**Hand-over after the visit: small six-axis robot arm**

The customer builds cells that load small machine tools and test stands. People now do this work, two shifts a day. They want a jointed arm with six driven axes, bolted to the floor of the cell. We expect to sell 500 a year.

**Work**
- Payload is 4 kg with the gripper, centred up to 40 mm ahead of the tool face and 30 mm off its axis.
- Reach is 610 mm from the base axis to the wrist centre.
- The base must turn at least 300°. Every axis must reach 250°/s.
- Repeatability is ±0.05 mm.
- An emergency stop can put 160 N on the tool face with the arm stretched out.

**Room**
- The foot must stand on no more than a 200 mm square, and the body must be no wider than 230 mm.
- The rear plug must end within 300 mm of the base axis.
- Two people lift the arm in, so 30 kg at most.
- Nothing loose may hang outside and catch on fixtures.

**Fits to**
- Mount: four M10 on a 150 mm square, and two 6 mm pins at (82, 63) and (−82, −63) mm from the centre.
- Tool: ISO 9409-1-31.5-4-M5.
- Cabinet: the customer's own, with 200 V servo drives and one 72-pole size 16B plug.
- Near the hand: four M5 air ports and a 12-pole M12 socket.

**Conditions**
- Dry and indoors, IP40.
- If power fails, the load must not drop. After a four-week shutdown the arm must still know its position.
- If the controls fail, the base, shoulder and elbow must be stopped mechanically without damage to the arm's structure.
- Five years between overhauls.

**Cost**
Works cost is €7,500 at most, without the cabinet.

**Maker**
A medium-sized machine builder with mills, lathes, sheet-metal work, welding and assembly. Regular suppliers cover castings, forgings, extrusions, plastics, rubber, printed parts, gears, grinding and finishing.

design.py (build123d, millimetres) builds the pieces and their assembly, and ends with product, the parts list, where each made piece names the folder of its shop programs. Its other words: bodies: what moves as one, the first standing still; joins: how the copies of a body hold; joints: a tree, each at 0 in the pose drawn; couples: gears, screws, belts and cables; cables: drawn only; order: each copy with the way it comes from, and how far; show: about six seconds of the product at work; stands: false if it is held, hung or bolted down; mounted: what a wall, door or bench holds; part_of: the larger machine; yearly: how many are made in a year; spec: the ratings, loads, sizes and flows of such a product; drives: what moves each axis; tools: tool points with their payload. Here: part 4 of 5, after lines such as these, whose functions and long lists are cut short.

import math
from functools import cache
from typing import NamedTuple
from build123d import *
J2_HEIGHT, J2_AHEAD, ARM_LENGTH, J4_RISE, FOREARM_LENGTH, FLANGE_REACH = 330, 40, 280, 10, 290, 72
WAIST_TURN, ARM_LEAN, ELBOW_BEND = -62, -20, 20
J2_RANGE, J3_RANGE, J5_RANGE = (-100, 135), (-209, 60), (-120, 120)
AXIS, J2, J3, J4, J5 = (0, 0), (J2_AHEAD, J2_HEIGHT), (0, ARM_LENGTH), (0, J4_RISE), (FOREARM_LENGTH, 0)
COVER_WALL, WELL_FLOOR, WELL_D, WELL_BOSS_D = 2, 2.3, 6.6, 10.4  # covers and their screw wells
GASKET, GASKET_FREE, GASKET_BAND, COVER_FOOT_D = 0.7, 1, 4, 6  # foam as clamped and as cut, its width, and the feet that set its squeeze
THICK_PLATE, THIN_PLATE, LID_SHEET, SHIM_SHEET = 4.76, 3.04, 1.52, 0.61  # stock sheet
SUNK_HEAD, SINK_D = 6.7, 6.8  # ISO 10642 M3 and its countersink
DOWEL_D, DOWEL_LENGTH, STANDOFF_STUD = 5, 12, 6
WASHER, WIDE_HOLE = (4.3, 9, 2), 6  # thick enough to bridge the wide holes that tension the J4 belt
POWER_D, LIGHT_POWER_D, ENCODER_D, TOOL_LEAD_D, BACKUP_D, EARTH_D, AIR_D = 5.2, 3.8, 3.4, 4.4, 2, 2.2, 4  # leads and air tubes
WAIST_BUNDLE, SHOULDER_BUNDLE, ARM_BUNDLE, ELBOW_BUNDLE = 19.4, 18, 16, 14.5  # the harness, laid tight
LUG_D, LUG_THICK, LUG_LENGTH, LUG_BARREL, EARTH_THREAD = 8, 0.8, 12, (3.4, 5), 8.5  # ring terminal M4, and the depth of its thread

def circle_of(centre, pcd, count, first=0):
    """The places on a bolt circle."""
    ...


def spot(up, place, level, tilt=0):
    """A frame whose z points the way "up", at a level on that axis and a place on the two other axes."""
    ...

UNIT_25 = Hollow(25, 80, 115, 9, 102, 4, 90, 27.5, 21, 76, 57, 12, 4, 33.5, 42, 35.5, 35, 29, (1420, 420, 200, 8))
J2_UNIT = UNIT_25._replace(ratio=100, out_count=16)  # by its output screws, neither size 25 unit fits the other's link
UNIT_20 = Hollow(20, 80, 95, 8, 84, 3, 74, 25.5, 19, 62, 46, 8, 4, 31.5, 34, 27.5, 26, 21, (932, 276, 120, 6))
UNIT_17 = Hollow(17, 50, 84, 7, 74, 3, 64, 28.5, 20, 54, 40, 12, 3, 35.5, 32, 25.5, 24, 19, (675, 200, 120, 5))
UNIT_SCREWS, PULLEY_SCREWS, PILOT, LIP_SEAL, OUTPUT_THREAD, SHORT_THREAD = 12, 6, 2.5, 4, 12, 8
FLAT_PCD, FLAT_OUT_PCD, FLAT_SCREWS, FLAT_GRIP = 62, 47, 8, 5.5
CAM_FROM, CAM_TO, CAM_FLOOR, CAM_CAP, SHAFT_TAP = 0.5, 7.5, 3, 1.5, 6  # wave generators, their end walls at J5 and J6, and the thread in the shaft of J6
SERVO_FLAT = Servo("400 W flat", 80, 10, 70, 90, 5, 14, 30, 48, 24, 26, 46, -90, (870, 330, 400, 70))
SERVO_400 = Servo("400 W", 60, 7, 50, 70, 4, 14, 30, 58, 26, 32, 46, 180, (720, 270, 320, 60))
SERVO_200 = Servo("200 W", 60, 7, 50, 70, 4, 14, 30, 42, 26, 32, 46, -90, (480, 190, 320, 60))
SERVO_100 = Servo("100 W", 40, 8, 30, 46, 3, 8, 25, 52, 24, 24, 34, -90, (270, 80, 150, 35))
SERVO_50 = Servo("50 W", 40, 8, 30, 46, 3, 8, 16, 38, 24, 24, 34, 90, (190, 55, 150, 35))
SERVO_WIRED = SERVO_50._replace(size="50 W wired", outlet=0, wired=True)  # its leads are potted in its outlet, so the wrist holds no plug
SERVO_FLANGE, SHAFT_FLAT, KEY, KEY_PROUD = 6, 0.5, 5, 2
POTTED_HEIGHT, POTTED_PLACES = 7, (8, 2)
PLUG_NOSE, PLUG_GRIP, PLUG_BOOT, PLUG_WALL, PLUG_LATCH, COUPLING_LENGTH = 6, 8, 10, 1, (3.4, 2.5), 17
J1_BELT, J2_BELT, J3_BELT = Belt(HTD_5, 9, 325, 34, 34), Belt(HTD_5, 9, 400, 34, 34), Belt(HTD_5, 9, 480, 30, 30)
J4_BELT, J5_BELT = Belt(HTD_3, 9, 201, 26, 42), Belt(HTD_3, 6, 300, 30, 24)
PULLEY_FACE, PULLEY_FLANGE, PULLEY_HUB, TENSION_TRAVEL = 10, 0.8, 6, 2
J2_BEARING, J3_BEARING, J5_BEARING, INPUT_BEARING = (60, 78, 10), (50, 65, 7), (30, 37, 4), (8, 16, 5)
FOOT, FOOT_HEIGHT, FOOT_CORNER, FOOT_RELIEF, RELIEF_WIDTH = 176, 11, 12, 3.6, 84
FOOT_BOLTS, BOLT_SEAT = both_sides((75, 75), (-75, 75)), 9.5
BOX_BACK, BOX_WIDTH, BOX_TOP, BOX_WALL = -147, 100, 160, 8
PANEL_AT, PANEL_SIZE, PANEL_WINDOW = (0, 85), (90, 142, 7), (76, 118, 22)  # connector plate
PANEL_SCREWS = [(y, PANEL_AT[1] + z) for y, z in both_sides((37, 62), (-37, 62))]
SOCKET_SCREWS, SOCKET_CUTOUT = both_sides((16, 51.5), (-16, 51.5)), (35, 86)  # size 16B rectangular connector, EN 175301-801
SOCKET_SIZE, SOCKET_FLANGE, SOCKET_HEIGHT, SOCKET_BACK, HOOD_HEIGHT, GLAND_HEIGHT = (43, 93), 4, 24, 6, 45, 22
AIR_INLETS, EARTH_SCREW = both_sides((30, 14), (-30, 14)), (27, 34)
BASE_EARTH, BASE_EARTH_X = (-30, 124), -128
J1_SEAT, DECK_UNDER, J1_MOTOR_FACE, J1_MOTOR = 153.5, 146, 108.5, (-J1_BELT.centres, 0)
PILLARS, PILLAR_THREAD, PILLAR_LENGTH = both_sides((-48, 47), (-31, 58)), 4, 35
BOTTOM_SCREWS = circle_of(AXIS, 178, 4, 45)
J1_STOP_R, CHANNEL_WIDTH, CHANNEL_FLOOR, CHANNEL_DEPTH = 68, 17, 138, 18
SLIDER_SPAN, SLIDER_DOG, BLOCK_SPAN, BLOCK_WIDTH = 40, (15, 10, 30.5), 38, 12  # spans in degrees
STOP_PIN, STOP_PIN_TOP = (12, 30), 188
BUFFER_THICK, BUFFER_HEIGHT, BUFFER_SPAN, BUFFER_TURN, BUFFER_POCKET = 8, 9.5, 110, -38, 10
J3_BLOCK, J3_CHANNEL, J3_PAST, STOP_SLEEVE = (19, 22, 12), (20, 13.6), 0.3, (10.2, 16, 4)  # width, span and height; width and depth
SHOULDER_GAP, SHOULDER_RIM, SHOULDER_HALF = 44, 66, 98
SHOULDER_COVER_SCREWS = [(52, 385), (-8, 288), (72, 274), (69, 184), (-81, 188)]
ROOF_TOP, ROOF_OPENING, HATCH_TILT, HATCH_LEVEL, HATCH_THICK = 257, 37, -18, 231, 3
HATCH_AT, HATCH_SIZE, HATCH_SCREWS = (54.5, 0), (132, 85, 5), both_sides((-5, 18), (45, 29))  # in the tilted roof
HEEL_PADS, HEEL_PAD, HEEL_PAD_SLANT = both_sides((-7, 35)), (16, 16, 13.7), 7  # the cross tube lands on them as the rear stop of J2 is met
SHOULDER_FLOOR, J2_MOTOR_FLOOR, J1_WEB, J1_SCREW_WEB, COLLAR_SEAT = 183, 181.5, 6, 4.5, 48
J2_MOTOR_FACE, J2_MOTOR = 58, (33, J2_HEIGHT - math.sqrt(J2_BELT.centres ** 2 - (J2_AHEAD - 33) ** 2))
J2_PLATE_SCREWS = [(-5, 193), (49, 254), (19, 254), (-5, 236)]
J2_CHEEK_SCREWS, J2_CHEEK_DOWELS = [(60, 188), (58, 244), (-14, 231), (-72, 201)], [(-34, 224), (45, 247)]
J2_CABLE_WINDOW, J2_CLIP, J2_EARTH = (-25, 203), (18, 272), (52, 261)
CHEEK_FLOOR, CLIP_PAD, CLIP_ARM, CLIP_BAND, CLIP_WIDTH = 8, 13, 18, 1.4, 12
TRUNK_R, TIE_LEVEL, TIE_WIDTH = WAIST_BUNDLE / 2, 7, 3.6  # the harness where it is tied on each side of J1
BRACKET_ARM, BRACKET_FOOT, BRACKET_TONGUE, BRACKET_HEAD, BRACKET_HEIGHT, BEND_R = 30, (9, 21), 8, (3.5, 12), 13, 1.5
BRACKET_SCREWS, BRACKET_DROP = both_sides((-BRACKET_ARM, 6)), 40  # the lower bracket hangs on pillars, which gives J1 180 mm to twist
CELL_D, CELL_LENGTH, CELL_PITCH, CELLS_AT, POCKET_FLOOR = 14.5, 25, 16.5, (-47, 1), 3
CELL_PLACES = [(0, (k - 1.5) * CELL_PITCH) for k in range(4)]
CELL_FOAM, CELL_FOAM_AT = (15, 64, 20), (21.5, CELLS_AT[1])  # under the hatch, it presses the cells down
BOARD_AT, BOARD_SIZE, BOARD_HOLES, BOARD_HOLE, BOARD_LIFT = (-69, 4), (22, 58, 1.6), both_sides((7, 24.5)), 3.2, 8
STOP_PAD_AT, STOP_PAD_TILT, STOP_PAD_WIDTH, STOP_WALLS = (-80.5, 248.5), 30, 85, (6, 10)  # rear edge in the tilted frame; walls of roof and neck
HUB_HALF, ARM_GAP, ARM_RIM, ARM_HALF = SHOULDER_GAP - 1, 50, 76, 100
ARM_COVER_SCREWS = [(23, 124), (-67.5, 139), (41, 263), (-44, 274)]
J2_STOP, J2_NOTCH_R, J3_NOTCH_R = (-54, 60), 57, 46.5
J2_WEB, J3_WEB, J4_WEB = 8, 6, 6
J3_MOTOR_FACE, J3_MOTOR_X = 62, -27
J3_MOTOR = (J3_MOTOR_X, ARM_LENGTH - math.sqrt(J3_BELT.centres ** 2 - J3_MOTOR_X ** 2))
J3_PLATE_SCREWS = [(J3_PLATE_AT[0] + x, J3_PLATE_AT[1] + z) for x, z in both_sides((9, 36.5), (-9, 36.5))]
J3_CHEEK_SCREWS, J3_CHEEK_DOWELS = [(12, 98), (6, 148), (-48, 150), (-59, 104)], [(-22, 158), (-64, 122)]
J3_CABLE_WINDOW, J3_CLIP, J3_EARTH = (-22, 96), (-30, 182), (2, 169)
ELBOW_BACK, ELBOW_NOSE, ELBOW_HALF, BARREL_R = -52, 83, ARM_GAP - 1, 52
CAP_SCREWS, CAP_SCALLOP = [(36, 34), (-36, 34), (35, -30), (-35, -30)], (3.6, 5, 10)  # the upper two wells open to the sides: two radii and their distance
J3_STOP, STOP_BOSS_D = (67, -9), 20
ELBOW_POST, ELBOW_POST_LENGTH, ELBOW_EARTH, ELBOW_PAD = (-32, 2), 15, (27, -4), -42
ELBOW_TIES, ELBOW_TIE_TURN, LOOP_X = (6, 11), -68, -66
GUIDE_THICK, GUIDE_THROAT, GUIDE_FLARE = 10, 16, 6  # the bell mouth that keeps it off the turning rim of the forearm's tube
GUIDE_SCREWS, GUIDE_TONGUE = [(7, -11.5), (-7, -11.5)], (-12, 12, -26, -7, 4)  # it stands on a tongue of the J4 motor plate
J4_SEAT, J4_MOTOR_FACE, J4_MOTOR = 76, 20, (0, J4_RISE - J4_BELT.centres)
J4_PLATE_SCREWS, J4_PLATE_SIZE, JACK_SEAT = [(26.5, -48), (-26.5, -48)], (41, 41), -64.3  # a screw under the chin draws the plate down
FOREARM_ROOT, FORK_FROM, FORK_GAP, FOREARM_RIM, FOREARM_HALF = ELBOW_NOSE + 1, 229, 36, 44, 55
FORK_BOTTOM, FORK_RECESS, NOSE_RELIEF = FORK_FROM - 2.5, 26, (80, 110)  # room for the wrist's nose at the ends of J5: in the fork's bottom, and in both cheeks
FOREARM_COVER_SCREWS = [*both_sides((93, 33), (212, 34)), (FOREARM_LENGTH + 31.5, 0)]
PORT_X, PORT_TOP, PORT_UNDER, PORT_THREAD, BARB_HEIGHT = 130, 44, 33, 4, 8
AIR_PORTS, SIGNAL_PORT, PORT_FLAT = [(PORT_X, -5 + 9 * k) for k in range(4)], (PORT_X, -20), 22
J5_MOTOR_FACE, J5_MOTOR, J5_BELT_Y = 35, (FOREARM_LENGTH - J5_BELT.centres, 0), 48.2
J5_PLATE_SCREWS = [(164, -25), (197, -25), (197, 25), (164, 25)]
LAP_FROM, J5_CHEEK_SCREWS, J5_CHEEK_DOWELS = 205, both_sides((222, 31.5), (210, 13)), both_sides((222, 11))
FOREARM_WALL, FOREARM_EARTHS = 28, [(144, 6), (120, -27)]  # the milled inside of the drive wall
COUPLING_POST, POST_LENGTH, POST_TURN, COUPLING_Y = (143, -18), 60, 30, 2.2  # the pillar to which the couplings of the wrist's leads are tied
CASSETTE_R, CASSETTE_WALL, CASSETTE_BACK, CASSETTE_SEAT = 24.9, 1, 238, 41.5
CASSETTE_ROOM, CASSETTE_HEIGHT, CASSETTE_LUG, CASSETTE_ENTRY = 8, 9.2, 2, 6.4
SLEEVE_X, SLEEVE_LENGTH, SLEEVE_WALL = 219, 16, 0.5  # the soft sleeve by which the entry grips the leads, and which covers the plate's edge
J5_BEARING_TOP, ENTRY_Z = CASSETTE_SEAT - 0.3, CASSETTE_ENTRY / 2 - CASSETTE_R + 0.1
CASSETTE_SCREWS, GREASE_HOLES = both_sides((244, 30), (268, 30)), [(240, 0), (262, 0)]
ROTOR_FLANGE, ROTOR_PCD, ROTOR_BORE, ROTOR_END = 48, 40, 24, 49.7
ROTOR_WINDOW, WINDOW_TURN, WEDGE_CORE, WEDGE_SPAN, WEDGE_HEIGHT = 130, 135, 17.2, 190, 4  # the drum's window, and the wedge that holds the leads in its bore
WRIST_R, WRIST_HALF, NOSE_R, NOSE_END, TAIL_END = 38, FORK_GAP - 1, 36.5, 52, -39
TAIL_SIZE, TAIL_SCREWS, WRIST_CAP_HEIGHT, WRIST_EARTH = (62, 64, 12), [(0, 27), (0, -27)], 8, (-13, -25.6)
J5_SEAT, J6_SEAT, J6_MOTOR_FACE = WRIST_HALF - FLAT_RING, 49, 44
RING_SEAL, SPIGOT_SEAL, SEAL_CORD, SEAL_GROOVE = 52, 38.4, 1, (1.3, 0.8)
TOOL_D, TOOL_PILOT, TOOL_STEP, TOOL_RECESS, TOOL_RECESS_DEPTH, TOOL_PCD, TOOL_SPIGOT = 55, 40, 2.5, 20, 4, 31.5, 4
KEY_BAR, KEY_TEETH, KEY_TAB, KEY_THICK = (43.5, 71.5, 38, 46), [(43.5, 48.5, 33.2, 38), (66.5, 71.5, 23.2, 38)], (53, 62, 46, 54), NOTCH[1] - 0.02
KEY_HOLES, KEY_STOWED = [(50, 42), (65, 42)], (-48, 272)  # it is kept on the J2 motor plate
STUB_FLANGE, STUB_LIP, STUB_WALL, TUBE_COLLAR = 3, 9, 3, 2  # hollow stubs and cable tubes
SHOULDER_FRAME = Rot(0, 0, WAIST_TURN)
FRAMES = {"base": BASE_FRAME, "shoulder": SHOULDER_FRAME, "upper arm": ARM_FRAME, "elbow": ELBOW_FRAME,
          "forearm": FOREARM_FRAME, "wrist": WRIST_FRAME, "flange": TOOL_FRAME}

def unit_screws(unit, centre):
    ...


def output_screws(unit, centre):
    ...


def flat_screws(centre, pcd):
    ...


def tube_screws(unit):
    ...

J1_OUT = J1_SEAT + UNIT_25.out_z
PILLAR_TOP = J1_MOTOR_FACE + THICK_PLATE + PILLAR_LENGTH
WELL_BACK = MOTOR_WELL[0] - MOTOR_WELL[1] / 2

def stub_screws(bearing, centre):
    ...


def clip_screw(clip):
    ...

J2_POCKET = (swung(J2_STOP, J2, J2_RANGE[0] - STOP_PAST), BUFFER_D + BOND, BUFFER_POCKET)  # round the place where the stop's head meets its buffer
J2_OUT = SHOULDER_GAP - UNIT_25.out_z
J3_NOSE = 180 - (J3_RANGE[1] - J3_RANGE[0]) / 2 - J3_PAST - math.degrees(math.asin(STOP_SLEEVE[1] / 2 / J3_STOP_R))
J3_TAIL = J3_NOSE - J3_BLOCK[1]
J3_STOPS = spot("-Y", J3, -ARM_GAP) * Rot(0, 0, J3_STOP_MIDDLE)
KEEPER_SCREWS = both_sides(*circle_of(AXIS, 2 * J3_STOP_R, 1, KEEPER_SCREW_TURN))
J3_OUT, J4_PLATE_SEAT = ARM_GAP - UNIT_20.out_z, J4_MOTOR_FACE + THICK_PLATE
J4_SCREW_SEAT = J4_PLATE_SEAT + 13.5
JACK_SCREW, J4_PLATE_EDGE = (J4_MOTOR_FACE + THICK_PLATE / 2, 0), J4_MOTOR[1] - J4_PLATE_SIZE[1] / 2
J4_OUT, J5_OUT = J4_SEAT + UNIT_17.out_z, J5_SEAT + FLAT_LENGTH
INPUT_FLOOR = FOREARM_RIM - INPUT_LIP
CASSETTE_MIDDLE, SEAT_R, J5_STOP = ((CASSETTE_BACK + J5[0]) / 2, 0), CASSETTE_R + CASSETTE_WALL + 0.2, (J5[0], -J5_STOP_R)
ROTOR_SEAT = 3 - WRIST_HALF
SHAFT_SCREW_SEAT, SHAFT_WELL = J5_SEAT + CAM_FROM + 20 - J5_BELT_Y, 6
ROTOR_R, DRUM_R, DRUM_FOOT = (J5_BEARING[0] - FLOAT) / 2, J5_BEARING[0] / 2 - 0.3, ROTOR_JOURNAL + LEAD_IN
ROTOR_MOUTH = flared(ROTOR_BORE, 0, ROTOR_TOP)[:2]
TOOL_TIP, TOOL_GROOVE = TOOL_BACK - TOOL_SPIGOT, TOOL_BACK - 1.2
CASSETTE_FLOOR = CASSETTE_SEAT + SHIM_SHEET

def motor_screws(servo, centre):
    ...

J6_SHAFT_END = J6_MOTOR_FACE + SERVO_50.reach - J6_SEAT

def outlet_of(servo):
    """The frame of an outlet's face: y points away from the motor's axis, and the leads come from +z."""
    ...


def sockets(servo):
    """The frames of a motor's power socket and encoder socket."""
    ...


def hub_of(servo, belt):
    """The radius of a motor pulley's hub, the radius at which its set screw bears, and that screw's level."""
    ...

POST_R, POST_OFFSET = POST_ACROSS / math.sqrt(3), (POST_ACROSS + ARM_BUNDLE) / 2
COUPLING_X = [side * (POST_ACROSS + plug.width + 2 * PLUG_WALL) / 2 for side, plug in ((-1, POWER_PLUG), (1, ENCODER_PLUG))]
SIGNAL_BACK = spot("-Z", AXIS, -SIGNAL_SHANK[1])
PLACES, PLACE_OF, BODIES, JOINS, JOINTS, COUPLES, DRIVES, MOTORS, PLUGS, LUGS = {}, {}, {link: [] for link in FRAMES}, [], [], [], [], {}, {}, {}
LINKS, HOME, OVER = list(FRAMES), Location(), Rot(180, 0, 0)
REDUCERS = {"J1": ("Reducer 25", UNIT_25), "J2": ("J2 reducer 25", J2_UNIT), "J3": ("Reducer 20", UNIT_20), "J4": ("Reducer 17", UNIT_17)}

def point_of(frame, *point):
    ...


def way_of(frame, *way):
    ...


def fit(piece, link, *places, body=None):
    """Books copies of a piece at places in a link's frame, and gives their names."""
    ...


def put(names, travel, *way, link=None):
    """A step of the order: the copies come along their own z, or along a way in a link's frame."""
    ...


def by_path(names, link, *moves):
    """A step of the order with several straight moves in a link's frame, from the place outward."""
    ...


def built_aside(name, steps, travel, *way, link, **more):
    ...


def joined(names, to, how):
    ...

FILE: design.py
def screws(piece, link, up, places, level, frame=HOME, travel=40, body=None):
    sunk = (SINK_D - SUNK_HEAD) / 2 if piece.startswith("Countersunk") else 0
    return put(fit(piece, link, *[frame * spot(up, place, level) * Pos(0, 0, -sunk) for place in places], body=body), travel)


def hinge(name, on, moves, frame, *way, **more):
    JOINTS.append({"name": name, "type": "hinge", "on": on, "moves": moves, "at": point_of(frame, 0, 0, 0), "axis": way_of(frame, *way), **more})


def axis(number, way, limits, pose, ratio, gears, motor, rated, peak, speed, **more):
    """A driven axis: its hinge, the reducer between its input and its output, and its drive."""
    name, moves = f"J{number}", LINKS[number]
    hinge(name, LINKS[number - 1], moves, FRAMES[moves], *way, range=[limit - pose for limit in limits], **more)
    hinge(f"{name} input", LINKS[number - 1], f"{name} input", FRAMES[moves], *way)
    COUPLES.insert(number - 1, {"follows": f"{name} input", "drive": name, "ratio": -ratio, "between": gears, "unit": True})
    DRIVES.append({"joint": name, "by": motor, "rated": rated, "peak": peak, "speed": speed, "brake": True})


def servo_steps(name, link, servo, frame, shaft, body):
    parts = [*fit(f"Stator {servo.size}", link, frame), *fit(f"Rotor {servo.size}", link, shaft, body=body),
             *fit(f"Brake {servo.size}", link, frame), *fit(f"Encoder {servo.size}", link, frame)]
    MOTORS[name] = link, servo, frame, parts[3]
    return [put(parts, -120)]


def plug_step(name, *aside):
    """The two plugs of a motor come from behind it, and latch in its sockets."""
    link, servo, frame, encoder = MOTORS[name]
    PLUGS[name] = joined([fit(f"{kind} plug", link, frame * socket)[0] for kind, socket in zip(("Power", "Encoder"), sockets(servo))], encoder, "snap")
    out, back = (place.z_axis.direction * reach for place, reach in ((frame * outlet_of(servo), PLUG_NOSE + 1), (frame, -60)))
    return by_path(PLUGS[name], link, out, *aside, back)


def coupling_steps():
    """The wrist's leads are plugged to the harness in the forearm, where their couplings are tied to a post."""
    frames = {kind: COUPLINGS * Pos(x, COUPLING_Y, 0) * Rot(0, 0, math.copysign(90, -x)) for kind, x in zip(("Power", "Encoder"), COUPLING_X)}
    post = screws("Coupling post", "forearm", "+Z", [AXIS], 0, spot("-Y", COUPLING_POST, FOREARM_WALL) * Rot(0, 0, POST_TURN + 30), 80)
    couplings = joined([fit(f"{kind} coupling", "forearm", frame)[0] for kind, frame in frames.items()], "Coupling tie-1", "tie")
    PLUGS["forearm"] = [joined(fit(f"{kind} plug", "forearm", frame), f"{kind} coupling-1", "snap")[0] for kind, frame in frames.items()]
    pairs = [built_aside(f"{kind.lower()} coupling", [put([coupling], 10), put([plug], 10)], 50, 0, -1, 0, link="forearm")
             for kind, coupling, plug in zip(frames, couplings, PLUGS["forearm"])]
    return [post, *pairs[0], *pairs[1], tie_step("Coupling tie", "forearm", COUPLINGS * Pos(0, COUPLING_Y, 0) * OVER, post["put"][0])]


def belt_frames(belt, motor, driven):
    """The frames of a belt, of its driver and of its driven pulley, each turned so that its grooves meet the belt's teeth."""
    normal = motor.z_axis.direction
    start = motor.position + normal * (Vector(driven) - motor.position).dot(normal)
    frame = Plane(start, x_dir=Vector(driven) - start, z_dir=normal).location
    top, first, run = math.pi / 2 - belt.slant, belt.tooth.pitch / 2, belt.centres * math.cos(belt.slant)
    return (frame, frame * Rot(0, 0, math.degrees(top - first / belt.radii[0])),
            frame * Pos(belt.centres, 0, 0) * Rot(0, 0, math.degrees(top - (first - run) / belt.radii[1])))


def motor_steps(name, link, servo, belt, up, centre, face, facing, driven, thick, pulley, hub_out=False):
    """A motor with its plate and pulley, as it is built on the bench."""
    frame, body = spot(up, centre, face) * Rot(0, 0, facing), f"{name} rotor"
    driver = belt_frames(belt, frame, driven)[1]
    wheel = driver * OVER if hub_out else driver
    _, bears, level = hub_of(servo, belt)
    plate = spot("-Y", AXIS, face + thick) if up == "+Y" else spot(up, AXIS, face)
    hinge(body, link, body, FRAMES[link] * frame, 0, 0, 1)
    return [*servo_steps(name, link, servo, frame, driver * Pos(0, 0, -(driver.position - frame.position).length), body),
            put(fit(f"{name} motor plate", link, plate), 45, *way_of(frame, 0, 0, 1), link=link),
            screws(f"Cap screw M{servo.screw}x{10 if servo.screw < 5 else 12}", link, "-Z", motor_screws(servo, AXIS), -SERVO_FLANGE, frame, 120),
            put(fit(pulley, link, wheel, body=body), -45 if hub_out else 45),
            screws("Set screw M3x5", link, "+X", [(0, level)], bears + 5, wheel, body=body)]


def belt_step(name, link, belt, frames, wheels):
    """A belt is hung on the flanged pulley as the motor goes in, slid onto the plain one and tensioned. Here it is "wound"."""
    band = fit(f"{name} belt", link, frames[0])
    COUPLES.append({"follows": f"{name} rotor", "drive": f"{name} input", "between": wheels, "belt": band[0]})
    return {"put": band, "in_place": "wound"}


def reducer_parts(name, link, frame, driven):
    """The steps that put a hollow unit, its pulley and the pulley's screws."""
    (piece, unit), body = REDUCERS[name], f"{name} input"
    wheel = driven if driven.z_axis.direction.dot(frame.z_axis.direction) > 0 else driven * OVER
    parts = [*fit(f"{piece} housing", link, frame), *fit(f"{piece} output", link, frame * TURNS[name], body=LINKS[LINKS.index(link) + 1]),
             *fit(f"{piece} input", link, wheel * Pos(0, 0, unit.in_z), body=body), *fit(f"{piece} lip seal", link, frame)]
    return [put(parts, 60), put(fit(f"Pulley {unit.size}", link, wheel, body=body), -20),
            screws("Cap screw M3x10", link, "-Z", circle_of(AXIS, unit.in_pcd, PULLEY_SCREWS), -PULLEY_FACE / 2, wheel, 120, body=body)]


def flange_step(name, link, frame, screw):
    unit = REDUCERS[name][1]
    return screws(screw, link, "+Z", unit_screws(unit, AXIS), unit.thick, frame)


def reducer_steps(name, link, frame, driven, screw):
    """A hollow unit gets its pulley on the bench, and is screwed into its link."""
    return [*built_aside(f"{name} reducer", reducer_parts(name, link, frame, driven), 160, *way_of(frame, 0, 0, 1), link=link), flange_step(name, link, frame, screw)]


def bearing_step(piece, link, place, seat, body):
    """A bearing, bonded against the shoulder of its seat. Its inner ring slides onto its journal and goes with that body."""
    return put([*joined(fit(f"{piece} outer ring", link, place), seat, "glue"), *fit(f"{piece} inner ring", link, place, body=body)], 25)


def stop_step(link, place, level):
    return screws("Stop screw", link, "-Y", [place], -level)


def earth_steps(link, up, place, level, turn):
    """An earth lug under a screw of its own, on bare metal."""
    frame = spot(up, place, level) * Rot(0, 0, turn)
    LUGS.setdefault(link, []).extend(fit("Earth lug", link, frame))
    return [put(LUGS[link][-1:], 80), screws("Button screw M4x8", link, "+Z", [AXIS], LUG_THICK, frame, 80)]


def clip_steps(link, bundle, frame):
    return [put(fit(f"Cable clip {bundle}", link, frame), 30), screws("Cap screw M5x10", link, "+Z", [AXIS], 2 * CLIP_BAND, frame)]


def tube_steps(piece, link, unit, frame, travel, guard=None):
    steps = [put(fit(piece, link, frame), travel)]
    if guard:
        steps.append(put(fit(guard, link, frame * Pos(0, 0, TUBE_COLLAR)), travel))
    return [*steps, screws("Button screw M3x6", link, "+Z", tube_screws(unit), TUBE_COLLAR + SHIM_SHEET * bool(guard), frame)]


def tie_step(piece, link, frame, holder, level=TIE_LEVEL):
    return {"put": joined(fit(piece, link, frame * Pos(0, 0, level)), holder, "tie"), "in_place": "tied"}


def dowel_step(link, casting, places, gap):
    return put(joined(fit("Dowel", link, *[spot("-Y", place, DOWEL_LENGTH / 2 - gap) for place in places]), casting, "press"), 20)


def bracket_steps(link, frame):
    return [put(fit("Cable bracket", link, frame), 20), screws("Button screw M3x5", link, "+Z", BRACKET_SCREWS, LID_SHEET, frame)]


def j3_block_steps():
    """The blocks are bonded by their tails only, so that they can shorten."""
    blocks = [J3_STOPS * Rot(0, 0, side * (J3_NOSE + J3_TAIL) / 2) * Pos(0, 0, J3_CHANNEL[1]) * OVER for side in (1, -1)]
    seat = J3_STOPS * Pos(0, 0, LID_SHEET) * OVER
    return [put(joined(fit("J3 stop block", "upper arm", *blocks), "Arm cheek-1", "glue"), 20), put(fit("Block keeper", "upper arm", seat), 20),
            screws("Button screw M3x8", "upper arm", "+Z", KEEPER_SCREWS, LID_SHEET, seat)]


def support_steps(link, casting, cheek, stub, gap, joint, bearing, fixings, dowels, clip, bundle, earth, bench):
    """The support cheek is fitted out on the bench and closes a fork, and its stub goes through it into the bearing."""
    seat = -gap - CHEEK_FLOOR
    return [dowel_step(link, casting, dowels, gap),
            *built_aside(cheek.lower(), [put(fit(cheek, link), 60), *bench], 60, 0, -1, 0, link=link),
            screws("Cap screw M5x16", link, "-Y", fixings, seat),
            put(fit(stub, link, spot("-Y", joint, seat)), 50),
            screws("Cap screw M4x10", link, "-Y", stub_screws(bearing, joint), seat - STUB_FLANGE),
            *clip_steps(link, bundle, spot("-Y", clip_screw(clip)[0], -gap - CLIP_PAD)),
            *earth_steps(link, "-Y", earth, -gap - CLIP_PAD, 205)]


def cover_steps(link, band, left, right, rim, fixings, turned_over=HOME):
    """The gaskets, covers and screws of both sides of a link."""
    steps = []
    for side, up, cover, place in ((1, "+Y", left, HOME), (-1, "-Y", right, turned_over)):
        steps += [put(fit(band, link, spot("-Y", AXIS, rim + GASKET_FREE if side > 0 else -rim)), 40, 0, side, 0, link=link),
                  put(fit(cover, link, place), 40, 0, side, 0, link=link),
                  screws("Cover screw", link, up, fixings, side * (rim + GASKET + WELL_FLOOR))]
    return steps


# The turn of each hollow unit's output against its housing, and the middle of each driven pulley
TURNS = {"J1": Rot(0, 0, WAIST_TURN), "J2": Rot(0, 0, -ARM_LEAN), "J3": Rot(0, 0, -ELBOW_BEND), "J4": HOME}
J1_PULLEY, J2_PULLEY = (0, 0, J1_SEAT - UNIT_25.in_z), (J2_AHEAD, SHOULDER_GAP + UNIT_25.in_z, J2_HEIGHT)
J3_PULLEY, J4_PULLEY, J5_PULLEY = (0, ARM_GAP + UNIT_20.in_z, ARM_LENGTH), (J4_SEAT - UNIT_17.in_z, 0, J4_RISE), (FOREARM_LENGTH, J5_BELT_Y, 0)
J1_RUN = belt_frames(J1_BELT, spot("+Z", J1_MOTOR, J1_MOTOR_FACE), J1_PULLEY)
J2_RUN = belt_frames(J2_BELT, spot("+Y", J2_MOTOR, J2_MOTOR_FACE), J2_PULLEY)
J3_RUN = belt_frames(J3_BELT, spot("+Y", J3_MOTOR, J3_MOTOR_FACE), J3_PULLEY)
J4_RUN = belt_frames(J4_BELT, spot("+X", J4_MOTOR, J4_MOTOR_FACE), J4_PULLEY)
J5_RUN = belt_frames(J5_BELT, spot("+Y", J5_MOTOR, J5_MOTOR_FACE), J5_PULLEY)
PANEL = spot("-X", PANEL_AT, BOX_BACK)
PANEL_FACE = PANEL * Pos(0, 0, THICK_PLATE)
CELLS, BOARD = Pos(*CELLS_AT, SHOULDER_FLOOR), Pos(*BOARD_AT, SHOULDER_FLOOR + BOARD_LIFT)
J5_UNIT, J6_UNIT, J6_MOTOR = spot("+Y", AXIS, J5_SEAT), spot("+X", AXIS, J6_SEAT), spot("+X", AXIS, J6_MOTOR_FACE)
TOOL, ROTOR = spot("+X", AXIS, 0), spot("-Y", AXIS, ROTOR_SEAT) * Rot(0, 0, WINDOW_TURN)
BASE_BRACKET, SHOULDER_BRACKET = spot("-Z", AXIS, J1_MOTOR_FACE - BRACKET_DROP), spot("+Y", J2_CABLE_WINDOW, -SHOULDER_GAP)
TUBE_SEAT, COUPLINGS = spot("+X", AXIS, J4_OUT + J4_WEB), spot("+Y", COUPLING_POST, FOREARM_WALL - POST_LENGTH + COUPLING_LENGTH + PLUG_NOSE) * Rot(0, 0, -POST_TURN)
ELBOW_ANCHOR = spot("-X", ELBOW_POST, ELBOW_PAD) * Rot(0, 0, -ELBOW_TIE_TURN) * Pos(POST_OFFSET, 0, 0)
ZERO_KEY = spot("-Y", KEY_STOWED, J2_MOTOR_FACE + THICK_PLATE + KEY_THICK) * Rot(0, 0, -90)
J2_BUFFER = spot("-Y", J2_POCKET[0], -SHOULDER_GAP - BUFFER_POCKET) * Rot(0, 0, BUFFER_TURN) * OVER
IN_GROOVE = Pos(0, 0, SEAL_GROOVE[1] / 2)
HATCH_NOSE = SHOULDER_FRAME * spot("+Z", (HATCH_AT[0] + HATCH_SIZE[0] / 2, 0), HATCH_LEVEL, HATCH_TILT)  # the hatch slides in under the arm, and swings down about it


def j4_drive_steps():
    """The belt is meshed with both pulleys on the bench, in sight, and goes in with them from the rear. A mandrel through the hollow shaft leads the large pulley onto its pilot."""
    frame = spot("+X", J4, J4_SEAT)
    unit, pulley, pulley_screws = reducer_parts("J4", "elbow", frame, J4_RUN[2])
    bench = [*motor_steps("J4", "elbow", SERVO_100, J4_BELT, "+X", J4_MOTOR, J4_MOTOR_FACE, 0, J4_PULLEY, THICK_PLATE, "Motor pulley 3M 26"),
             belt_step("J4", "elbow", J4_BELT, J4_RUN, ["Motor pulley 3M 26-1", "Pulley 17-1"]), put(pulley["put"], 20)]
    return [unit, flange_step("J4", "elbow", frame, "Cap screw M3x12"),
            built_aside("J4 drive", bench, 120, -1, 0, 0, link="elbow")[0],
            by_path(["@J4 drive"], "elbow", (-6, 0, 0), (0, -1.5, 0), (-120, 0, 0)),
            pulley_screws,
            screws("Washer", "elbow", "+X", J4_PLATE_SCREWS, J4_SCREW_SEAT),  # captive on its screw, with which it goes in
            screws("Cap screw M4x20", "elbow", "+X", J4_PLATE_SCREWS, J4_SCREW_SEAT + WASHER[2]),  # snug at first, and tight once the belt is tensioned
            screws("Button screw M3x8", "elbow", "-Z", [JACK_SCREW], JACK_SEAT)]  # it sets 30 N in each span, which is plucked from the open rear


# The harness is made up and tested on the connector plate: the socket is screwed to the plate first, and the contacts are latched into it from behind.
# The loom's free end goes in at the base's window ahead of the plate, and is fed on through each tube, window and stub once that is fitted. Each tie and clip is closed after it.
# Through J4 its loose strands go one at a time, the largest plugs first: a power plug, 14.3 over its corners, passes the 16 mm throat beside the other's lead.
PANEL_STEPS = [
    put(fit("Connector plate", "base", PANEL), 30),
    put(fit("Socket", "base", PANEL_FACE), 20),
    screws("Button screw M4x8", "base", "+Z", SOCKET_SCREWS, SOCKET_FLANGE, PANEL_FACE),
    screws("Air union", "base", "+Z", AIR_INLETS, 0, PANEL_FACE),
    screws("Union nut", "base", "-Z", AIR_INLETS, 0, PANEL),
    screws("Button screw M4x5", "base", "+Z", [EARTH_SCREW], 0, PANEL_FACE),  # the outside earth terminal
]
WAIST_STEPS = [
    {"put": fit("Base", "base")},
    *reducer_steps("J1", "base", spot("+Z", AXIS, J1_SEAT), J1_RUN[2], "Cap screw M4x16"),
    screws("Motor pillar", "base", "-Z", PILLARS, PILLAR_TOP, travel=160),
    *built_aside("J1 motor", motor_steps("J1", "base", SERVO_FLAT, J1_BELT, "+Z", J1_MOTOR, J1_MOTOR_FACE, 0, J1_PULLEY, THICK_PLATE, "Motor pulley 5M 34", True),
                 150, 0, 0, -1, link="base"),
    belt_step("J1", "base", J1_BELT, J1_RUN, ["Motor pulley 5M 34-1", "Pulley 25-1"]),  # a new one is passed over the connector plate and along the harness
    screws("Cap screw M4x12", "base", "-Z", PILLARS, J1_MOTOR_FACE, travel=130),
    screws("Bracket pillar", "base", "-Z", BRACKET_SCREWS, J1_MOTOR_FACE, travel=130),
    *bracket_steps("base", BASE_BRACKET),
    *earth_steps("base", "-X", BASE_EARTH, BASE_EARTH_X, 0),
    *built_aside("connector plate", PANEL_STEPS, 30, -1, 0, 0, link="base"),
    screws("Button screw M4x12", "base", "-X", PANEL_SCREWS, BOX_BACK - THICK_PLATE),
    plug_step("J1"),
    put(joined(fit("Stop slider", "base", Pos(0, 0, CHANNEL_FLOOR)), "Base-1", "rests"), 40),
    put(joined(fit("Stop block", "base", *[Pos(0, 0, CHANNEL_FLOOR) * Rot(0, 0, side * (SLIDER_SPAN + BLOCK_SPAN) / 2) for side in (1, -1)]), "Base-1", "glue"), 40),  # at their far ends
    *built_aside("turntable", [put(fit("Shoulder", "shoulder"), 50), put(joined(fit("Stop pin", "shoulder", spot("-Z", (-J1_STOP_R, 0), STOP_PIN_TOP)), "Shoulder-1", "press"), 30)],
                 50, 0, 0, 1, link="shoulder"),
    screws("Cap screw M4x12", "shoulder", "+Z", output_screws(UNIT_25, AXIS), J1_OUT + J1_SCREW_WEB, travel=250),
    *tube_steps("Waist tube", "shoulder", UNIT_25, Pos(0, 0, J1_OUT + J1_WEB), 150, "Harness guard"),
    tie_step("Cable tie", "base", BASE_BRACKET, "Cable bracket-1"),
    screws("Board standoff", "shoulder", "+Z", BOARD_HOLES, -BOARD_LIFT, BOARD),
    by_path(fit("Battery board", "shoulder", BOARD), "shoulder", (0, 0, 4), (16, 0, 0), (0, 0, 60)),
    screws("Button screw M3x5", "shoulder", "+Z", BOARD_HOLES, BOARD_SIZE[2], BOARD),
    by_path(fit("Battery pocket", "shoulder", CELLS), "shoulder", (0, 0, 17), (-4, 0, 0), (0, 0, 60)),
    screws("Countersunk screw M3x8", "shoulder", "+Z", CELL_PLACES[::3], POCKET_FLOOR, CELLS),
    put(joined(fit("Encoder cell", "shoulder", *[CELLS * Pos(*place, POCKET_FLOOR) for place in CELL_PLACES]), "Battery pocket-1", "rests"), 80),
]

SHOULDER_STEPS = [
    *reducer_steps("J2", "shoulder", spot("-Y", J2, SHOULDER_GAP), J2_RUN[2], "Cap screw M4x20"),
    *built_aside("J2 motor", motor_steps("J2", "shoulder", SERVO_400, J2_BELT, "+Y", J2_MOTOR, J2_MOTOR_FACE, 180, J2_PULLEY, THICK_PLATE, "Motor pulley 5M 34"),
                 140, 0, 1, 0, link="shoulder"),
    belt_step("J2", "shoulder", J2_BELT, J2_RUN, ["Motor pulley 5M 34-2", "Pulley 25-2"]),
    screws("Cap screw M4x12", "shoulder", "+Y", J2_PLATE_SCREWS, J2_MOTOR_FACE + THICK_PLATE),
    put(joined(fit("Stop pad", "shoulder", spot("-Y", STOP_PAD_AT, 0, STOP_PAD_TILT)), "Shoulder-1", "glue"), 40, 1, 0, 0, link="shoulder"),
    put(fit("Upper arm", "upper arm"), 170, 0, -1, 0, link="upper arm"),
    screws("Cap screw M4x16", "upper arm", "-Y", output_screws(J2_UNIT, AXIS), J2_OUT - J2_WEB, travel=90),
    bearing_step("J2 bearing", "upper arm", spot("-Y", AXIS, J2_BEARING[2] - HUB_HALF), "Upper arm-1", "shoulder"),
    stop_step("upper arm", J2_STOP, HUB_HALF),
    *support_steps("shoulder", "Shoulder-1", "Shoulder cheek", "Shoulder stub", SHOULDER_GAP, J2, J2_BEARING, J2_CHEEK_SCREWS, J2_CHEEK_DOWELS,
                   J2_CLIP, SHOULDER_BUNDLE, J2_EARTH,
                   [put(joined(fit("Stop buffer", "shoulder", J2_BUFFER), "Shoulder cheek-1", "glue"), 20), *bracket_steps("shoulder", SHOULDER_BRACKET)]),
    tie_step("Cable tie", "shoulder", SHOULDER_BRACKET, "Cable bracket-2"),  # through the open roof
    plug_step("J2"),
    *built_aside("hatch", [put(fit("Battery hatch", "shoulder", spot("+Z", HATCH_AT, HATCH_LEVEL, HATCH_TILT)), 10),
                           put(joined(fit("Cell foam", "shoulder", spot("+Z", CELL_FOAM_AT, HATCH_LEVEL, HATCH_TILT)), "Battery hatch-1", "glue"), -10)],
                 HATCH_SIZE[0], -1, 0, 0, link="shoulder", turn={"at": point_of(HATCH_NOSE, 0, 0, 0), "axis": way_of(HATCH_NOSE, 0, 1, 0), "angle": -HATCH_TILT}),
    screws("Cover screw", "shoulder", "+Z", HATCH_SCREWS, HATCH_LEVEL + HATCH_THICK, Rot(0, HATCH_TILT, 0)),
    put(joined(fit("Heel pad", "shoulder", *[spot("+Z", place, HATCH_LEVEL, HATCH_TILT) for place in HEEL_PADS]), "Shoulder-1", "glue"), 20),
]
ELBOW_STEPS = [
    *reducer_steps("J3", "upper arm", spot("-Y", J3, ARM_GAP), J3_RUN[2], "Cap screw M3x16"),
    *built_aside("J3 motor", motor_steps("J3", "upper arm", SERVO_200, J3_BELT, "+Y", J3_MOTOR, J3_MOTOR_FACE, 0, J3_PULLEY, THICK_PLATE, "Motor pulley 5M 30"),
                 120, 0, 1, 0, link="upper arm"),
    belt_step("J3", "upper arm", J3_BELT, J3_RUN, ["Motor pulley 5M 30-1", "Pulley 20-1"]),
    screws("Cap screw M4x12", "upper arm", "+Y", J3_PLATE_SCREWS, J3_MOTOR_FACE + THICK_PLATE),
    plug_step("J3", (-5, 0, -5)),
    put(fit("Elbow", "elbow"), 120, 0, -1, 0, link="elbow"),
    screws("Cap screw M4x16", "elbow", "-Y", output_screws(UNIT_20, AXIS), J3_OUT - J3_WEB, travel=100),
    bearing_step("J3 bearing", "elbow", spot("-Y", AXIS, J3_BEARING[2] - ELBOW_HALF), "Elbow-1", "upper arm"),
    screws("Stop sleeve", "elbow", "-Y", [J3_STOP], -ELBOW_HALF),  # on its screw, with which it goes in
    stop_step("elbow", J3_STOP, ELBOW_HALF + STOP_SLEEVE[2]),
    *support_steps("upper arm", "Upper arm-1", "Arm cheek", "Elbow stub", ARM_GAP, J3, J3_BEARING, J3_CHEEK_SCREWS, J3_CHEEK_DOWELS,
                   J3_CLIP, ARM_BUNDLE, J3_EARTH, j3_block_steps()),
    *j4_drive_steps(),
    put(fit("Bell mouth", "elbow", spot("+X", AXIS, J4_MOTOR_FACE) * Rot(0, 180, 0)), 100),  # the mandrel centres it, once the belt is tight
    screws("Washer", "elbow", "-X", GUIDE_SCREWS, J4_MOTOR_FACE - GUIDE_THICK, travel=100),
    screws("Cap screw M4x16", "elbow", "-X", GUIDE_SCREWS, J4_MOTOR_FACE - GUIDE_THICK - WASHER[2], travel=100),
    plug_step("J4"),
    put(fit("Harness post", "elbow", ELBOW_ANCHOR * Pos(-POST_OFFSET, 0, 0) * Rot(0, 0, 30)), 40),
    *[tie_step("Elbow tie", "elbow", ELBOW_ANCHOR, "Harness post-1", level) for level in ELBOW_TIES],
    *earth_steps("elbow", "-X", ELBOW_EARTH, ELBOW_PAD, 150),
]
WRIST_STEPS = [
    put(fit("Wrist", "wrist"), 50),
    *servo_steps("J6", "wrist", SERVO_WIRED, J6_MOTOR * Rot(0, 0, 180), J6_MOTOR, "J6 input"),  # its leads go ahead of it, and out through the cable way
    screws("Cap screw M3x10", "wrist", "-X", motor_screws(SERVO_50, AXIS)[::2], J6_MOTOR_FACE - SERVO_FLANGE, travel=100),
    put(fit("Reducer O-ring", "wrist", J6_UNIT * IN_GROOVE), 20),
    put([*fit("J6 reducer ring", "wrist", J6_UNIT), *fit("J6 reducer output", "wrist", J6_UNIT, body="flange"),
         *fit("J6 wave generator", "wrist", J6_UNIT, body="J6 input")], 20),
    screws("Button screw M3x6", "wrist", "+Z", [AXIS], J6_SHAFT_END + CAM_CAP, J6_UNIT, body="J6 input"),
    screws("Cap screw M3x10", "wrist", "+X", flat_screws(AXIS, FLAT_PCD), J6_SEAT + FLAT_GRIP),
    *built_aside("tool flange", [put(fit("Tool flange", "flange", TOOL), 20),
                                 put(fit("Flange O-ring", "flange", TOOL * Pos(0, 0, TOOL_GROOVE - SEAL_GROOVE[0] / 2)), -10)], 20, 1, 0, 0, link="flange"),
    screws("Cap screw M3x8", "flange", "+X", flat_screws(AXIS, FLAT_OUT_PCD), -TOOL_STEP - 3),
    put(fit("Reducer O-ring", "wrist", J5_UNIT * IN_GROOVE), 20),
    put([*fit("J5 reducer ring", "wrist", J5_UNIT), *fit("J5 reducer output", "wrist", J5_UNIT, body="forearm"),
         *fit("J5 wave generator", "forearm", J5_RUN[2] * Pos(0, 0, J5_SEAT - J5_BELT_Y), body="J5 input")], 20),
    screws("Cap screw M3x10", "wrist", "+Y", flat_screws(AXIS, FLAT_PCD), J5_SEAT + FLAT_GRIP),
    put(fit("Cassette rotor", "wrist", ROTOR), 20),
    screws("Countersunk screw M3x8", "wrist", "-Y", circle_of(AXIS, ROTOR_PCD, 4, WINDOW_TURN), -WRIST_HALF),
    put(joined(fit("Lead wedge", "wrist", ROTOR * Pos(0, 0, ROTOR_MOUTH[1][1])), "Cassette rotor-1", "press"), 25),
    *earth_steps("wrist", "-X", WRIST_EARTH, TAIL_END, -120),
    put(fit("Wrist cap", "wrist", spot("-X", AXIS, TAIL_END)), 20),
    screws("Cover screw", "wrist", "-X", TAIL_SCREWS, TAIL_END - WELL_FLOOR),
]
FOREARM_STEPS = [
    put(fit("Forearm", "forearm"), 30, 1, 0, 0, link="forearm"),
    screws("Cap screw M3x12", "forearm", "+X", output_screws(UNIT_17, AXIS), J4_OUT + J4_WEB, travel=250),
    *tube_steps("Forearm tube", "forearm", UNIT_17, TUBE_SEAT, 300),
    tie_step("Short cable tie", "forearm", TUBE_SEAT, "Forearm tube-1"),
    put(joined(fit("Access cap", "forearm", spot("+X", AXIS, FORK_BOTTOM)), "Forearm-1", "snap"), 110),
    by_path(fit("Air barb", "forearm", *[spot("-Z", port, PORT_UNDER) for port in AIR_PORTS]), "forearm", (0, 0, -20), (0, -90, 0)),
    screws("Signal socket", "forearm", "+Z", [SIGNAL_PORT], PORT_TOP),
    screws("Port plug", "forearm", "+Z", AIR_PORTS, PORT_TOP),
    by_path(joined(fit("Tool plug", "forearm", spot("+Z", SIGNAL_PORT, PORT_TOP) * SIGNAL_BACK), "Signal socket-1", "snap"), "forearm", (0, 0, -13), (0, -50, 0)),
    *earth_steps("forearm", "-Y", FOREARM_EARTHS[0], FOREARM_WALL, 180),
    *earth_steps("forearm", "-Y", FOREARM_EARTHS[1], FOREARM_WALL, 0),
    *[bearing_step("J5 input bearing", "forearm", spot("-Y", J5, y), "Forearm-1", "J5 input")
      for y in (INPUT_FLOOR, INPUT_FLOOR - INPUT_BEARING[2])],  # their bond cures with the pulley shaft fitted and the belt slack
    *built_aside("wrist", WRIST_STEPS, 100, 0, -1, 0, link="forearm"),
    screws("Countersunk screw M3x8", "forearm", "+Y", flat_screws(J5, FLAT_OUT_PCD), FOREARM_RIM),
    put(fit("Pulley shaft", "forearm", J5_RUN[2], body="J5 input"), 30),
    screws("Cap screw M3x20", "forearm", "+Z", [AXIS], SHAFT_SCREW_SEAT, J5_RUN[2], body="J5 input"),
    *built_aside("J5 motor", motor_steps("J5", "forearm", SERVO_50, J5_BELT, "+Y", J5_MOTOR, J5_MOTOR_FACE, -90, J5_PULLEY, THIN_PLATE, "Motor pulley 3M 30"),
                 100, 0, 1, 0, link="forearm"),
    belt_step("J5", "forearm", J5_BELT, J5_RUN, ["Motor pulley 3M 30-1", "Pulley shaft-1"]),
    screws("Cap screw M3x8", "forearm", "+Y", J5_PLATE_SCREWS, J5_MOTOR_FACE + THIN_PLATE),
    plug_step("J5"),
    dowel_step("forearm", "Forearm-1", J5_CHEEK_DOWELS, FORK_GAP - 0.8),
    put(fit("Forearm cheek", "forearm"), 30, 0, -1, 0, link="forearm"),
    screws("Cap screw M4x10", "forearm", "-Y", J5_CHEEK_SCREWS, 4.2 - FOREARM_RIM),
    put(joined(fit("Dowel", "forearm", spot("-Y", J5_STOP, DOWEL_LENGTH - FOREARM_RIM)), "Forearm cheek-1", "press"), 20),
    bearing_step("J5 bearing", "forearm", spot("-Y", J5, J5_BEARING[2] - J5_BEARING_TOP), "Forearm cheek-1", "wrist"),
    put(fit("Cassette plate", "forearm", spot("-Y", AXIS, -CASSETTE_SEAT)), 20),
    put(fit("Lead sleeve", "forearm", spot("-Y", (SLEEVE_X, ENTRY_Z), -CASSETTE_FLOOR)), 20),  # it comes on the leads
    put(fit("Cassette cover", "forearm", spot("-Y", AXIS, -CASSETTE_FLOOR)), 20),
    screws("Button screw M3x8", "forearm", "-Y", CASSETTE_SCREWS, -FOREARM_RIM - CASSETTE_LUG),
    *coupling_steps(),
]
CLOSING_STEPS = [
    put(fit("Bottom plate", "base", Pos(0, 0, FOOT_RELIEF - LID_SHEET)), -20),
    screws("Button screw M3x5", "base", "-Z", BOTTOM_SCREWS, FOOT_RELIEF - LID_SHEET),
    by_path(fit("Zero key", "shoulder", ZERO_KEY), "shoulder", (-5, 0, 0), (0, 40, 0)),  # once the six zeros are set
    screws("Button screw M3x8", "shoulder", "-Z", KEY_HOLES, 0, ZERO_KEY),
    *cover_steps("shoulder", "Shoulder gasket", "Left shoulder cover", "Right shoulder cover", SHOULDER_RIM, SHOULDER_COVER_SCREWS),
    *cover_steps("upper arm", "Arm gasket", "Left arm cover", "Right arm cover", ARM_RIM, ARM_COVER_SCREWS),
    put(fit("Elbow gasket", "elbow", spot("+X", AXIS, ELBOW_BACK - GASKET_FREE)), -50),
    put(fit("Elbow cap", "elbow"), 50, -1, 0, 0, link="elbow"),
    screws("Cover screw", "elbow", "-X", CAP_SCREWS, ELBOW_BACK - GASKET - WELL_FLOOR, travel=60),
    *cover_steps("forearm", "Forearm gasket", "Forearm cover", "Forearm cover", FOREARM_RIM, FOREARM_COVER_SCREWS, OVER),
    *[by_path(fit("Foot bolt", "base", Pos(*place, BOLT_SEAT)), "base", (0, 0, 40), (*place, 0)) for place in FOOT_BOLTS],
    put(joined(fit("Hood", "base", PANEL_FACE * Pos(0, 0, SOCKET_HEIGHT)), "Socket-1", "clamp"), 30),  # latched by the socket's lever
]
# Cap screws are class 12.9. Threads that clamp metal or acetal are locked and sealed with medium compound, and the J5 output's face and the J6 motor's with flange sealant.
# The compound cracks ABS: it cures before a cover goes on, and the screws of covers, caps and hatch go in dry, locked by their nylon patch.
# N m: 0.15 above the patch's drag on ABS (13 MPa under the washer), 0.3 on acetal, 1 for M3 in the wrist, 1.4 for other M3, 3.4 for M4, 6 for M5,
#   20 for the stop screws, 35 for the foot bolts.
# The earth screws have no compound, and the seats of their lugs and the joint faces of the cheeks have no paint.
ORDER = WAIST_STEPS + SHOULDER_STEPS + ELBOW_STEPS + FOREARM_STEPS + CLOSING_STEPS

# Axis, direction, range, pose, reducer's ratio and parts, motor's parts, rated and peak N m, degrees a second.
# The torques are the reducers' limits; each motor gives more. The controller keeps to them: 3 g at the flange with the arm drawn in, 1.9 g at full reach.
# J1, J2, J3 and J5 have hard stops just past their ranges. J4 and J6 go more than a turn and have the controller's limits; J4 is zeroed with its harness lying straight.
axis(1, (0, 0, 1), (-170, 170), WAIST_TURN, UNIT_25.ratio, ["Reducer 25 input-1", "Reducer 25 output-1"], ["Stator 400 W flat-1", "Rotor 400 W flat-1"], 63, 137, 375)
axis(2, (0, 1, 0), J2_RANGE, ARM_LEAN, J2_UNIT.ratio, ["J2 reducer 25 input-1", "J2 reducer 25 output-1"], ["Stator 400 W-1", "Rotor 400 W-1"], 67, 157, 300,
     after={"J3": -140})  # with the elbow bent, the wrist meets the base or the floor first; the controller keeps it out of both
# With a straight plug in the forearm's socket, the user sets J3 to -196 and +44.
axis(3, (0, 1, 0), J3_RANGE, ELBOW_BEND, UNIT_20.ratio, ["Reducer 20 input-1", "Reducer 20 output-1"], ["Stator 200 W-1", "Rotor 200 W-1"], 34, 74, 375)
axis(4, (1, 0, 0), (-190, 190), 0, UNIT_17.ratio, ["Reducer 17 input-1", "Reducer 17 output-1"], ["Stator 100 W-1", "Rotor 100 W-1"], 16, 34, 410)
axis(5, (0, 1, 0), J5_RANGE, 0, -101, ["J5 wave generator-1", "J5 reducer ring-1"], ["Stator 50 W-1", "Rotor 50 W-1"], 5.4, 19, 410)
axis(6, (1, 0, 0), (-360, 360), 0, 50, ["J6 wave generator-1", "J6 reducer output-1"], ["Stator 50 W wired-1", "Rotor 50 W wired-1"], 3.7, 12, 660)


# ======================================================================== Harness
# A station is a link, a point and a direction in its frame. The trunk runs from under J1 to the forearm, and grows thinner as leads leave it.
# It is held on each side of every joint, and its strands lie loose and greased where it twists. The lacing at each branch is not drawn
J2_RUN_Y, J3_RUN_Y = (-gap - CLIP_PAD - CLIP_BAND - bundle / 2 for gap, bundle in ((SHOULDER_GAP, SHOULDER_BUNDLE), (ARM_GAP, ARM_BUNDLE)))
LOOP_Y, LOOP_Z = ELBOW_ANCHOR.position.Y, ELBOW_ANCHOR.position.Z
LOOP_R = math.hypot(LOOP_Y, LOOP_Z - J4_RISE) / 2
RUNS = {
    WAIST_BUNDLE: [
        ("base", (0, 0, J1_MOTOR_FACE - BRACKET_DROP - BRACKET_HEIGHT), (0, 0, 1)),
        ("shoulder", (-1.8, 0.5, J1_OUT - 1), (0, 0, 1)),
        ("shoulder", (-18.5, -7, 199), (-0.66, -0.62, 0.4)),
        ("shoulder", (J2_CABLE_WINDOW[0], TIE_LEVEL - SHOULDER_GAP, J2_CABLE_WINDOW[1]), (0, -1, 0))],
    SHOULDER_BUNDLE: [
        ("shoulder", (-15, J2_RUN_Y, 228), (0.55, 0, 0.83)),
        ("shoulder", (J2_CLIP[0], J2_RUN_Y, J2_CLIP[1] - 4), (0, 0, 1)),
        ("shoulder", (J2_CLIP[0], J2_RUN_Y, J2_CLIP[1] + 6), (0, 0, 1)),
        ("shoulder", (J2_AHEAD - 11, J2_RUN_Y, J2_HEIGHT - 21), (0.47, 0, 0.88)),
        ("shoulder", (J2_AHEAD, -SHOULDER_GAP, J2_HEIGHT), (0, 1, 0)),
        ("upper arm", (0, -26, 0), (0, 1, 0)),
        ("upper arm", (-4, -4, 22), (-0.2, 0, 1)),
        ("upper arm", (-10, -8, 52), (-0.2, -0.3, 1))],
    ARM_BUNDLE: [
        ("upper arm", (-19, -31, 77), (-0.2, -0.8, 0.55)),
        ("upper arm", (J3_CABLE_WINDOW[0], -ARM_GAP - 2, J3_CABLE_WINDOW[1] - 2), (0, -0.7, 0.7)),
        ("upper arm", (-27, J3_RUN_Y, 140), (-0.1, 0, 1)),
        ("upper arm", (J3_CLIP[0], J3_RUN_Y, J3_CLIP[1]), (0, 0, 1)),
        ("upper arm", (-25.5, J3_RUN_Y, 218), (0.35, 0, 0.94)),
        ("upper arm", (-8.5, J3_RUN_Y, ARM_LENGTH - 22), (0.38, 0, 0.92)),
        ("upper arm", (0, -ARM_GAP - 2, ARM_LENGTH - 2), (0, 1, 0)),
        ("elbow", (-26, LOOP_Y + 3, LOOP_Z - 1), (-1, 0, 0)),
        *[("elbow", (ELBOW_PAD - level, LOOP_Y, LOOP_Z), (-1, 0, 0)) for level in ELBOW_TIES]],
    ELBOW_BUNDLE: [
        ("elbow", (LOOP_X - LOOP_R, LOOP_Y / 2, (LOOP_Z + J4_RISE) / 2), (0, -LOOP_Y, J4_RISE - LOOP_Z)),
        *[("elbow", (x, *J4), (1, 0, 0)) for x in (LOOP_X, J4_PLATE_SEAT)],
        ("forearm", (J4_OUT + J4_WEB + TIE_LEVEL + 1, 0, 0), (1, 0, 0))],
}
TRUNK = [(bundle, entry) for bundle, run in RUNS.items() for entry in run]
# Each strand's diameter and the last bundle that it is in. Those of the ring lie round those of the core.
CORE = {"tool": (TOOL_LEAD_D, ELBOW_BUNDLE), "J4 encoder": (ENCODER_D, ARM_BUNDLE), "J3 power": (POWER_D, SHOULDER_BUNDLE), "J2 power": (POWER_D, WAIST_BUNDLE)}
RING = {"J2 encoder": (ENCODER_D, WAIST_BUNDLE), "J5 power": (LIGHT_POWER_D, ELBOW_BUNDLE), "J6 power": (LIGHT_POWER_D, ELBOW_BUNDLE),
        "backup": (BACKUP_D, WAIST_BUNDLE), "J4 power": (LIGHT_POWER_D, ARM_BUNDLE), **{f"air {k}": (AIR_D, ELBOW_BUNDLE) for k in range(len(AIR_PORTS))},
        "J3 encoder": (ENCODER_D, SHOULDER_BUNDLE), "J6 encoder": (ENCODER_D, ELBOW_BUNDLE), "J5 encoder": (ENCODER_D, ELBOW_BUNDLE), "earth": (EARTH_D, ELBOW_BUNDLE)}
LANES, USED_LANES = [(y, z) for z in (7.5, 13, 24.5) for y in (28, 33.5, 39)], []  # beside the encoder of J1
COLOURS = {"power": "orange rubber", "encoder": "green rubber", "earth": "yellow plastic"}


def station(link, point, way):
    return [link, point_of(FRAMES[link], *point), way_of(FRAMES[link], *way)]


def on_copy(link, copy, point, way):
    return [link, point_of(PLACE_OF[copy], *point), way_of(PLACE_OF[copy], *way)]


def into_plug(link, plug):
    return on_copy(link, plug, (0, 0, PLUG_GRIP + PLUG_BOOT), (0, 0, -1))


def at_lug(link, k=0, way=-1):
    return on_copy(link, LUGS[link][k], (LUG_LENGTH, 0, (LUG_BARREL[0] + LUG_THICK) / 2), (way, 0, 0))


def slot(name, bundle):
    """Where a strand lies in a bundle."""
    layer = {key: d for key, (d, last) in (CORE if name in CORE else RING).items() if last <= bundle}
    sizes, k = list(layer.values()), list(layer).index(name)
    r = ((bundle - sizes[k]) / 2 - AIR_D * (name in CORE)) * (len(layer) > 1)
    return circle_of(AXIS, 2 * r, 1, 360 * (sum(sizes[:k]) + sizes[k] / 2) / sum(sizes))[0]


def in_trunk(name):
    """A strand's stations along the trunk."""
    strand, across, before = [], [Vector(1, 0, 0), Vector(0, 1, 0)], Vector(0, 0, 1)
    for bundle, entry in TRUNK:
        if bundle >= {**CORE, **RING}[name][1]:
            (link, point, way), (u, v) = station(*entry), slot(name, bundle)
            now = Vector(way)
            across, before = [side - (before + now) * (side.dot(now) / (1 + before.dot(now))) for side in across], now
            strand.append([link, [round(value, 3) for value in Vector(point) + across[0] * u + across[1] * v], way])
    return strand


def past_j1_motor(side, start=None, lane=None):
    """From the socket, or from an air union, down behind the J1 motor and along a lane of its own beside its encoder."""
    y, z = lane or LANES[USED_LANES.count(side)]
    USED_LANES.extend([] if lane else [side])
    way = [start, *[station("base", (WELL_BACK - 3, side * y, level), (0, 0, -1)) for level in (56, 42)]] if start else [
        station("base", (BOX_BACK - THICK_PLATE + SOCKET_BACK, side * (y - 26), 44 + z / 8), (1, 0, 0))]
    return [*way, *[station("base", (J1_MOTOR[0] + x, side * y, z), (1, 0, 0)) for x in (-24, 8 if lane else 38)]]


def from_base(name, side, start=None):
    return past_j1_motor(side, start) + in_trunk(name)


def to_motor(joint, k):
    """The power and brake lead (0) or the encoder lead (1) of a motor. Those of J6 end at their couplings."""
    kind, side = ("power", "encoder")[k], (1, -1)[k]
    branch = {"J2": [("shoulder", (-27, -60, 200 - 4 * k), (0, -1, 0)), ("shoulder", (-11, -82 + 2 * k, 210 - 8 * k), (0.85, 0, 0.5 - 0.2 * k))],
              "J4": [("elbow", (-65 - 5 * k, -10 - 3 * k, -12 - 3 * k), (0, 1, 0.3)), ("elbow", (-64 - 9 * k, 10, -2), (0, 1, 0))],
              "J6": [("forearm", (130 + 9 * k, 22, -9 + 3 * k), (0.4 + 0.5 * k, 0, 0.5 * k - 0.9))]}.get(joint, [])
    level = J1_MOTOR_FACE + sockets(SERVO_FLAT)[k].position.Z
    lead = past_j1_motor(1, lane=(LANES[-1][0], level)) if joint == "J1" else from_base(f"{joint} {kind}", side)
    end = into_plug("forearm", PLUGS["forearm"][k]) if joint == "J6" else into_plug(MOTORS[joint][0], PLUGS[joint][k])
    d = (POWER_D, ENCODER_D)[k] if joint == "J1" else {**CORE, **RING}[f"{joint} {kind}"][0]
    return {"d": d, "finish": COLOURS[kind], "through": [*lead, *[station(*entry) for entry in branch], end]}


def round_j5(turn, r, y, inward=0, dive=0):
    """A station of the wrist that runs round the J5 axis."""
    c, s = circle_of(AXIS, 2, 1, turn)[0]
    return "wrist", (r * c, y, r * s), (-s - inward * c, dive, c - inward * s)


def wrist_lead(kind, d, start, approach, height, inset, depth, tail, end):
    """Round the cassette's wall, through its loop, 130 degrees round the drum, and down the rotor's bore in a helix."""
    y, wall, drum, helix = -CASSETTE_FLOOR - height, CASSETTE_R - 2.1 - inset, DRUM_R + 3.4 - inset, (ROTOR_BORE - d) / 2
    loop, bend = CASSETTE_BACK + 18, (wall + drum) / 2
    way = [*approach, *[("forearm", (x, y - lift, min(lift, 0.4) - wall), (1, 0, 0))
                        for x, lift in ((LAP_FROM - 3, 2.2), (SLEEVE_X - 6, SLEEVE_WALL), (SLEEVE_X + 8, SLEEVE_WALL), (J5[0], 0))],
           ("forearm", (J5[0] + wall, y, 0), (0, 0, 1)), *[("forearm", (x, y, wall), (-1, 0, 0)) for x in (J5[0], loop)],
           ("forearm", (loop - bend, y, wall - bend), (0, 0, -1)), ("forearm", (loop, y, -drum), (1, 0, 0)),
           *[round_j5(turn, drum, y) for turn in (-90, -25, 40)], round_j5(115, (drum + helix) / 2 + 0.3, y - 0.6, (drum - helix) / (drum + helix)),
           round_j5(215, helix, depth - 19, 0, 0.35), round_j5(295, helix, depth - 12, 0, 0.55), round_j5(375, helix, depth - 4.5, 0, 0.5), *tail]
    return {"d": d, "finish": COLOURS[kind], "through": [start, *[station(*entry) for entry in way], end]}


def from_coupling(kind):
    return on_copy("forearm", f"{kind} coupling-1", (0, 0, -COUPLING_LENGTH - PLUG_BOOT), (0, 0, -1))


def into_j6_motor(k):
    return on_copy("wrist", MOTORS["J6"][3], (outlet_of(SERVO_WIRED) * Pos(POTTED_PLACES[k], 0, 0)).position, (0, 0, -1))
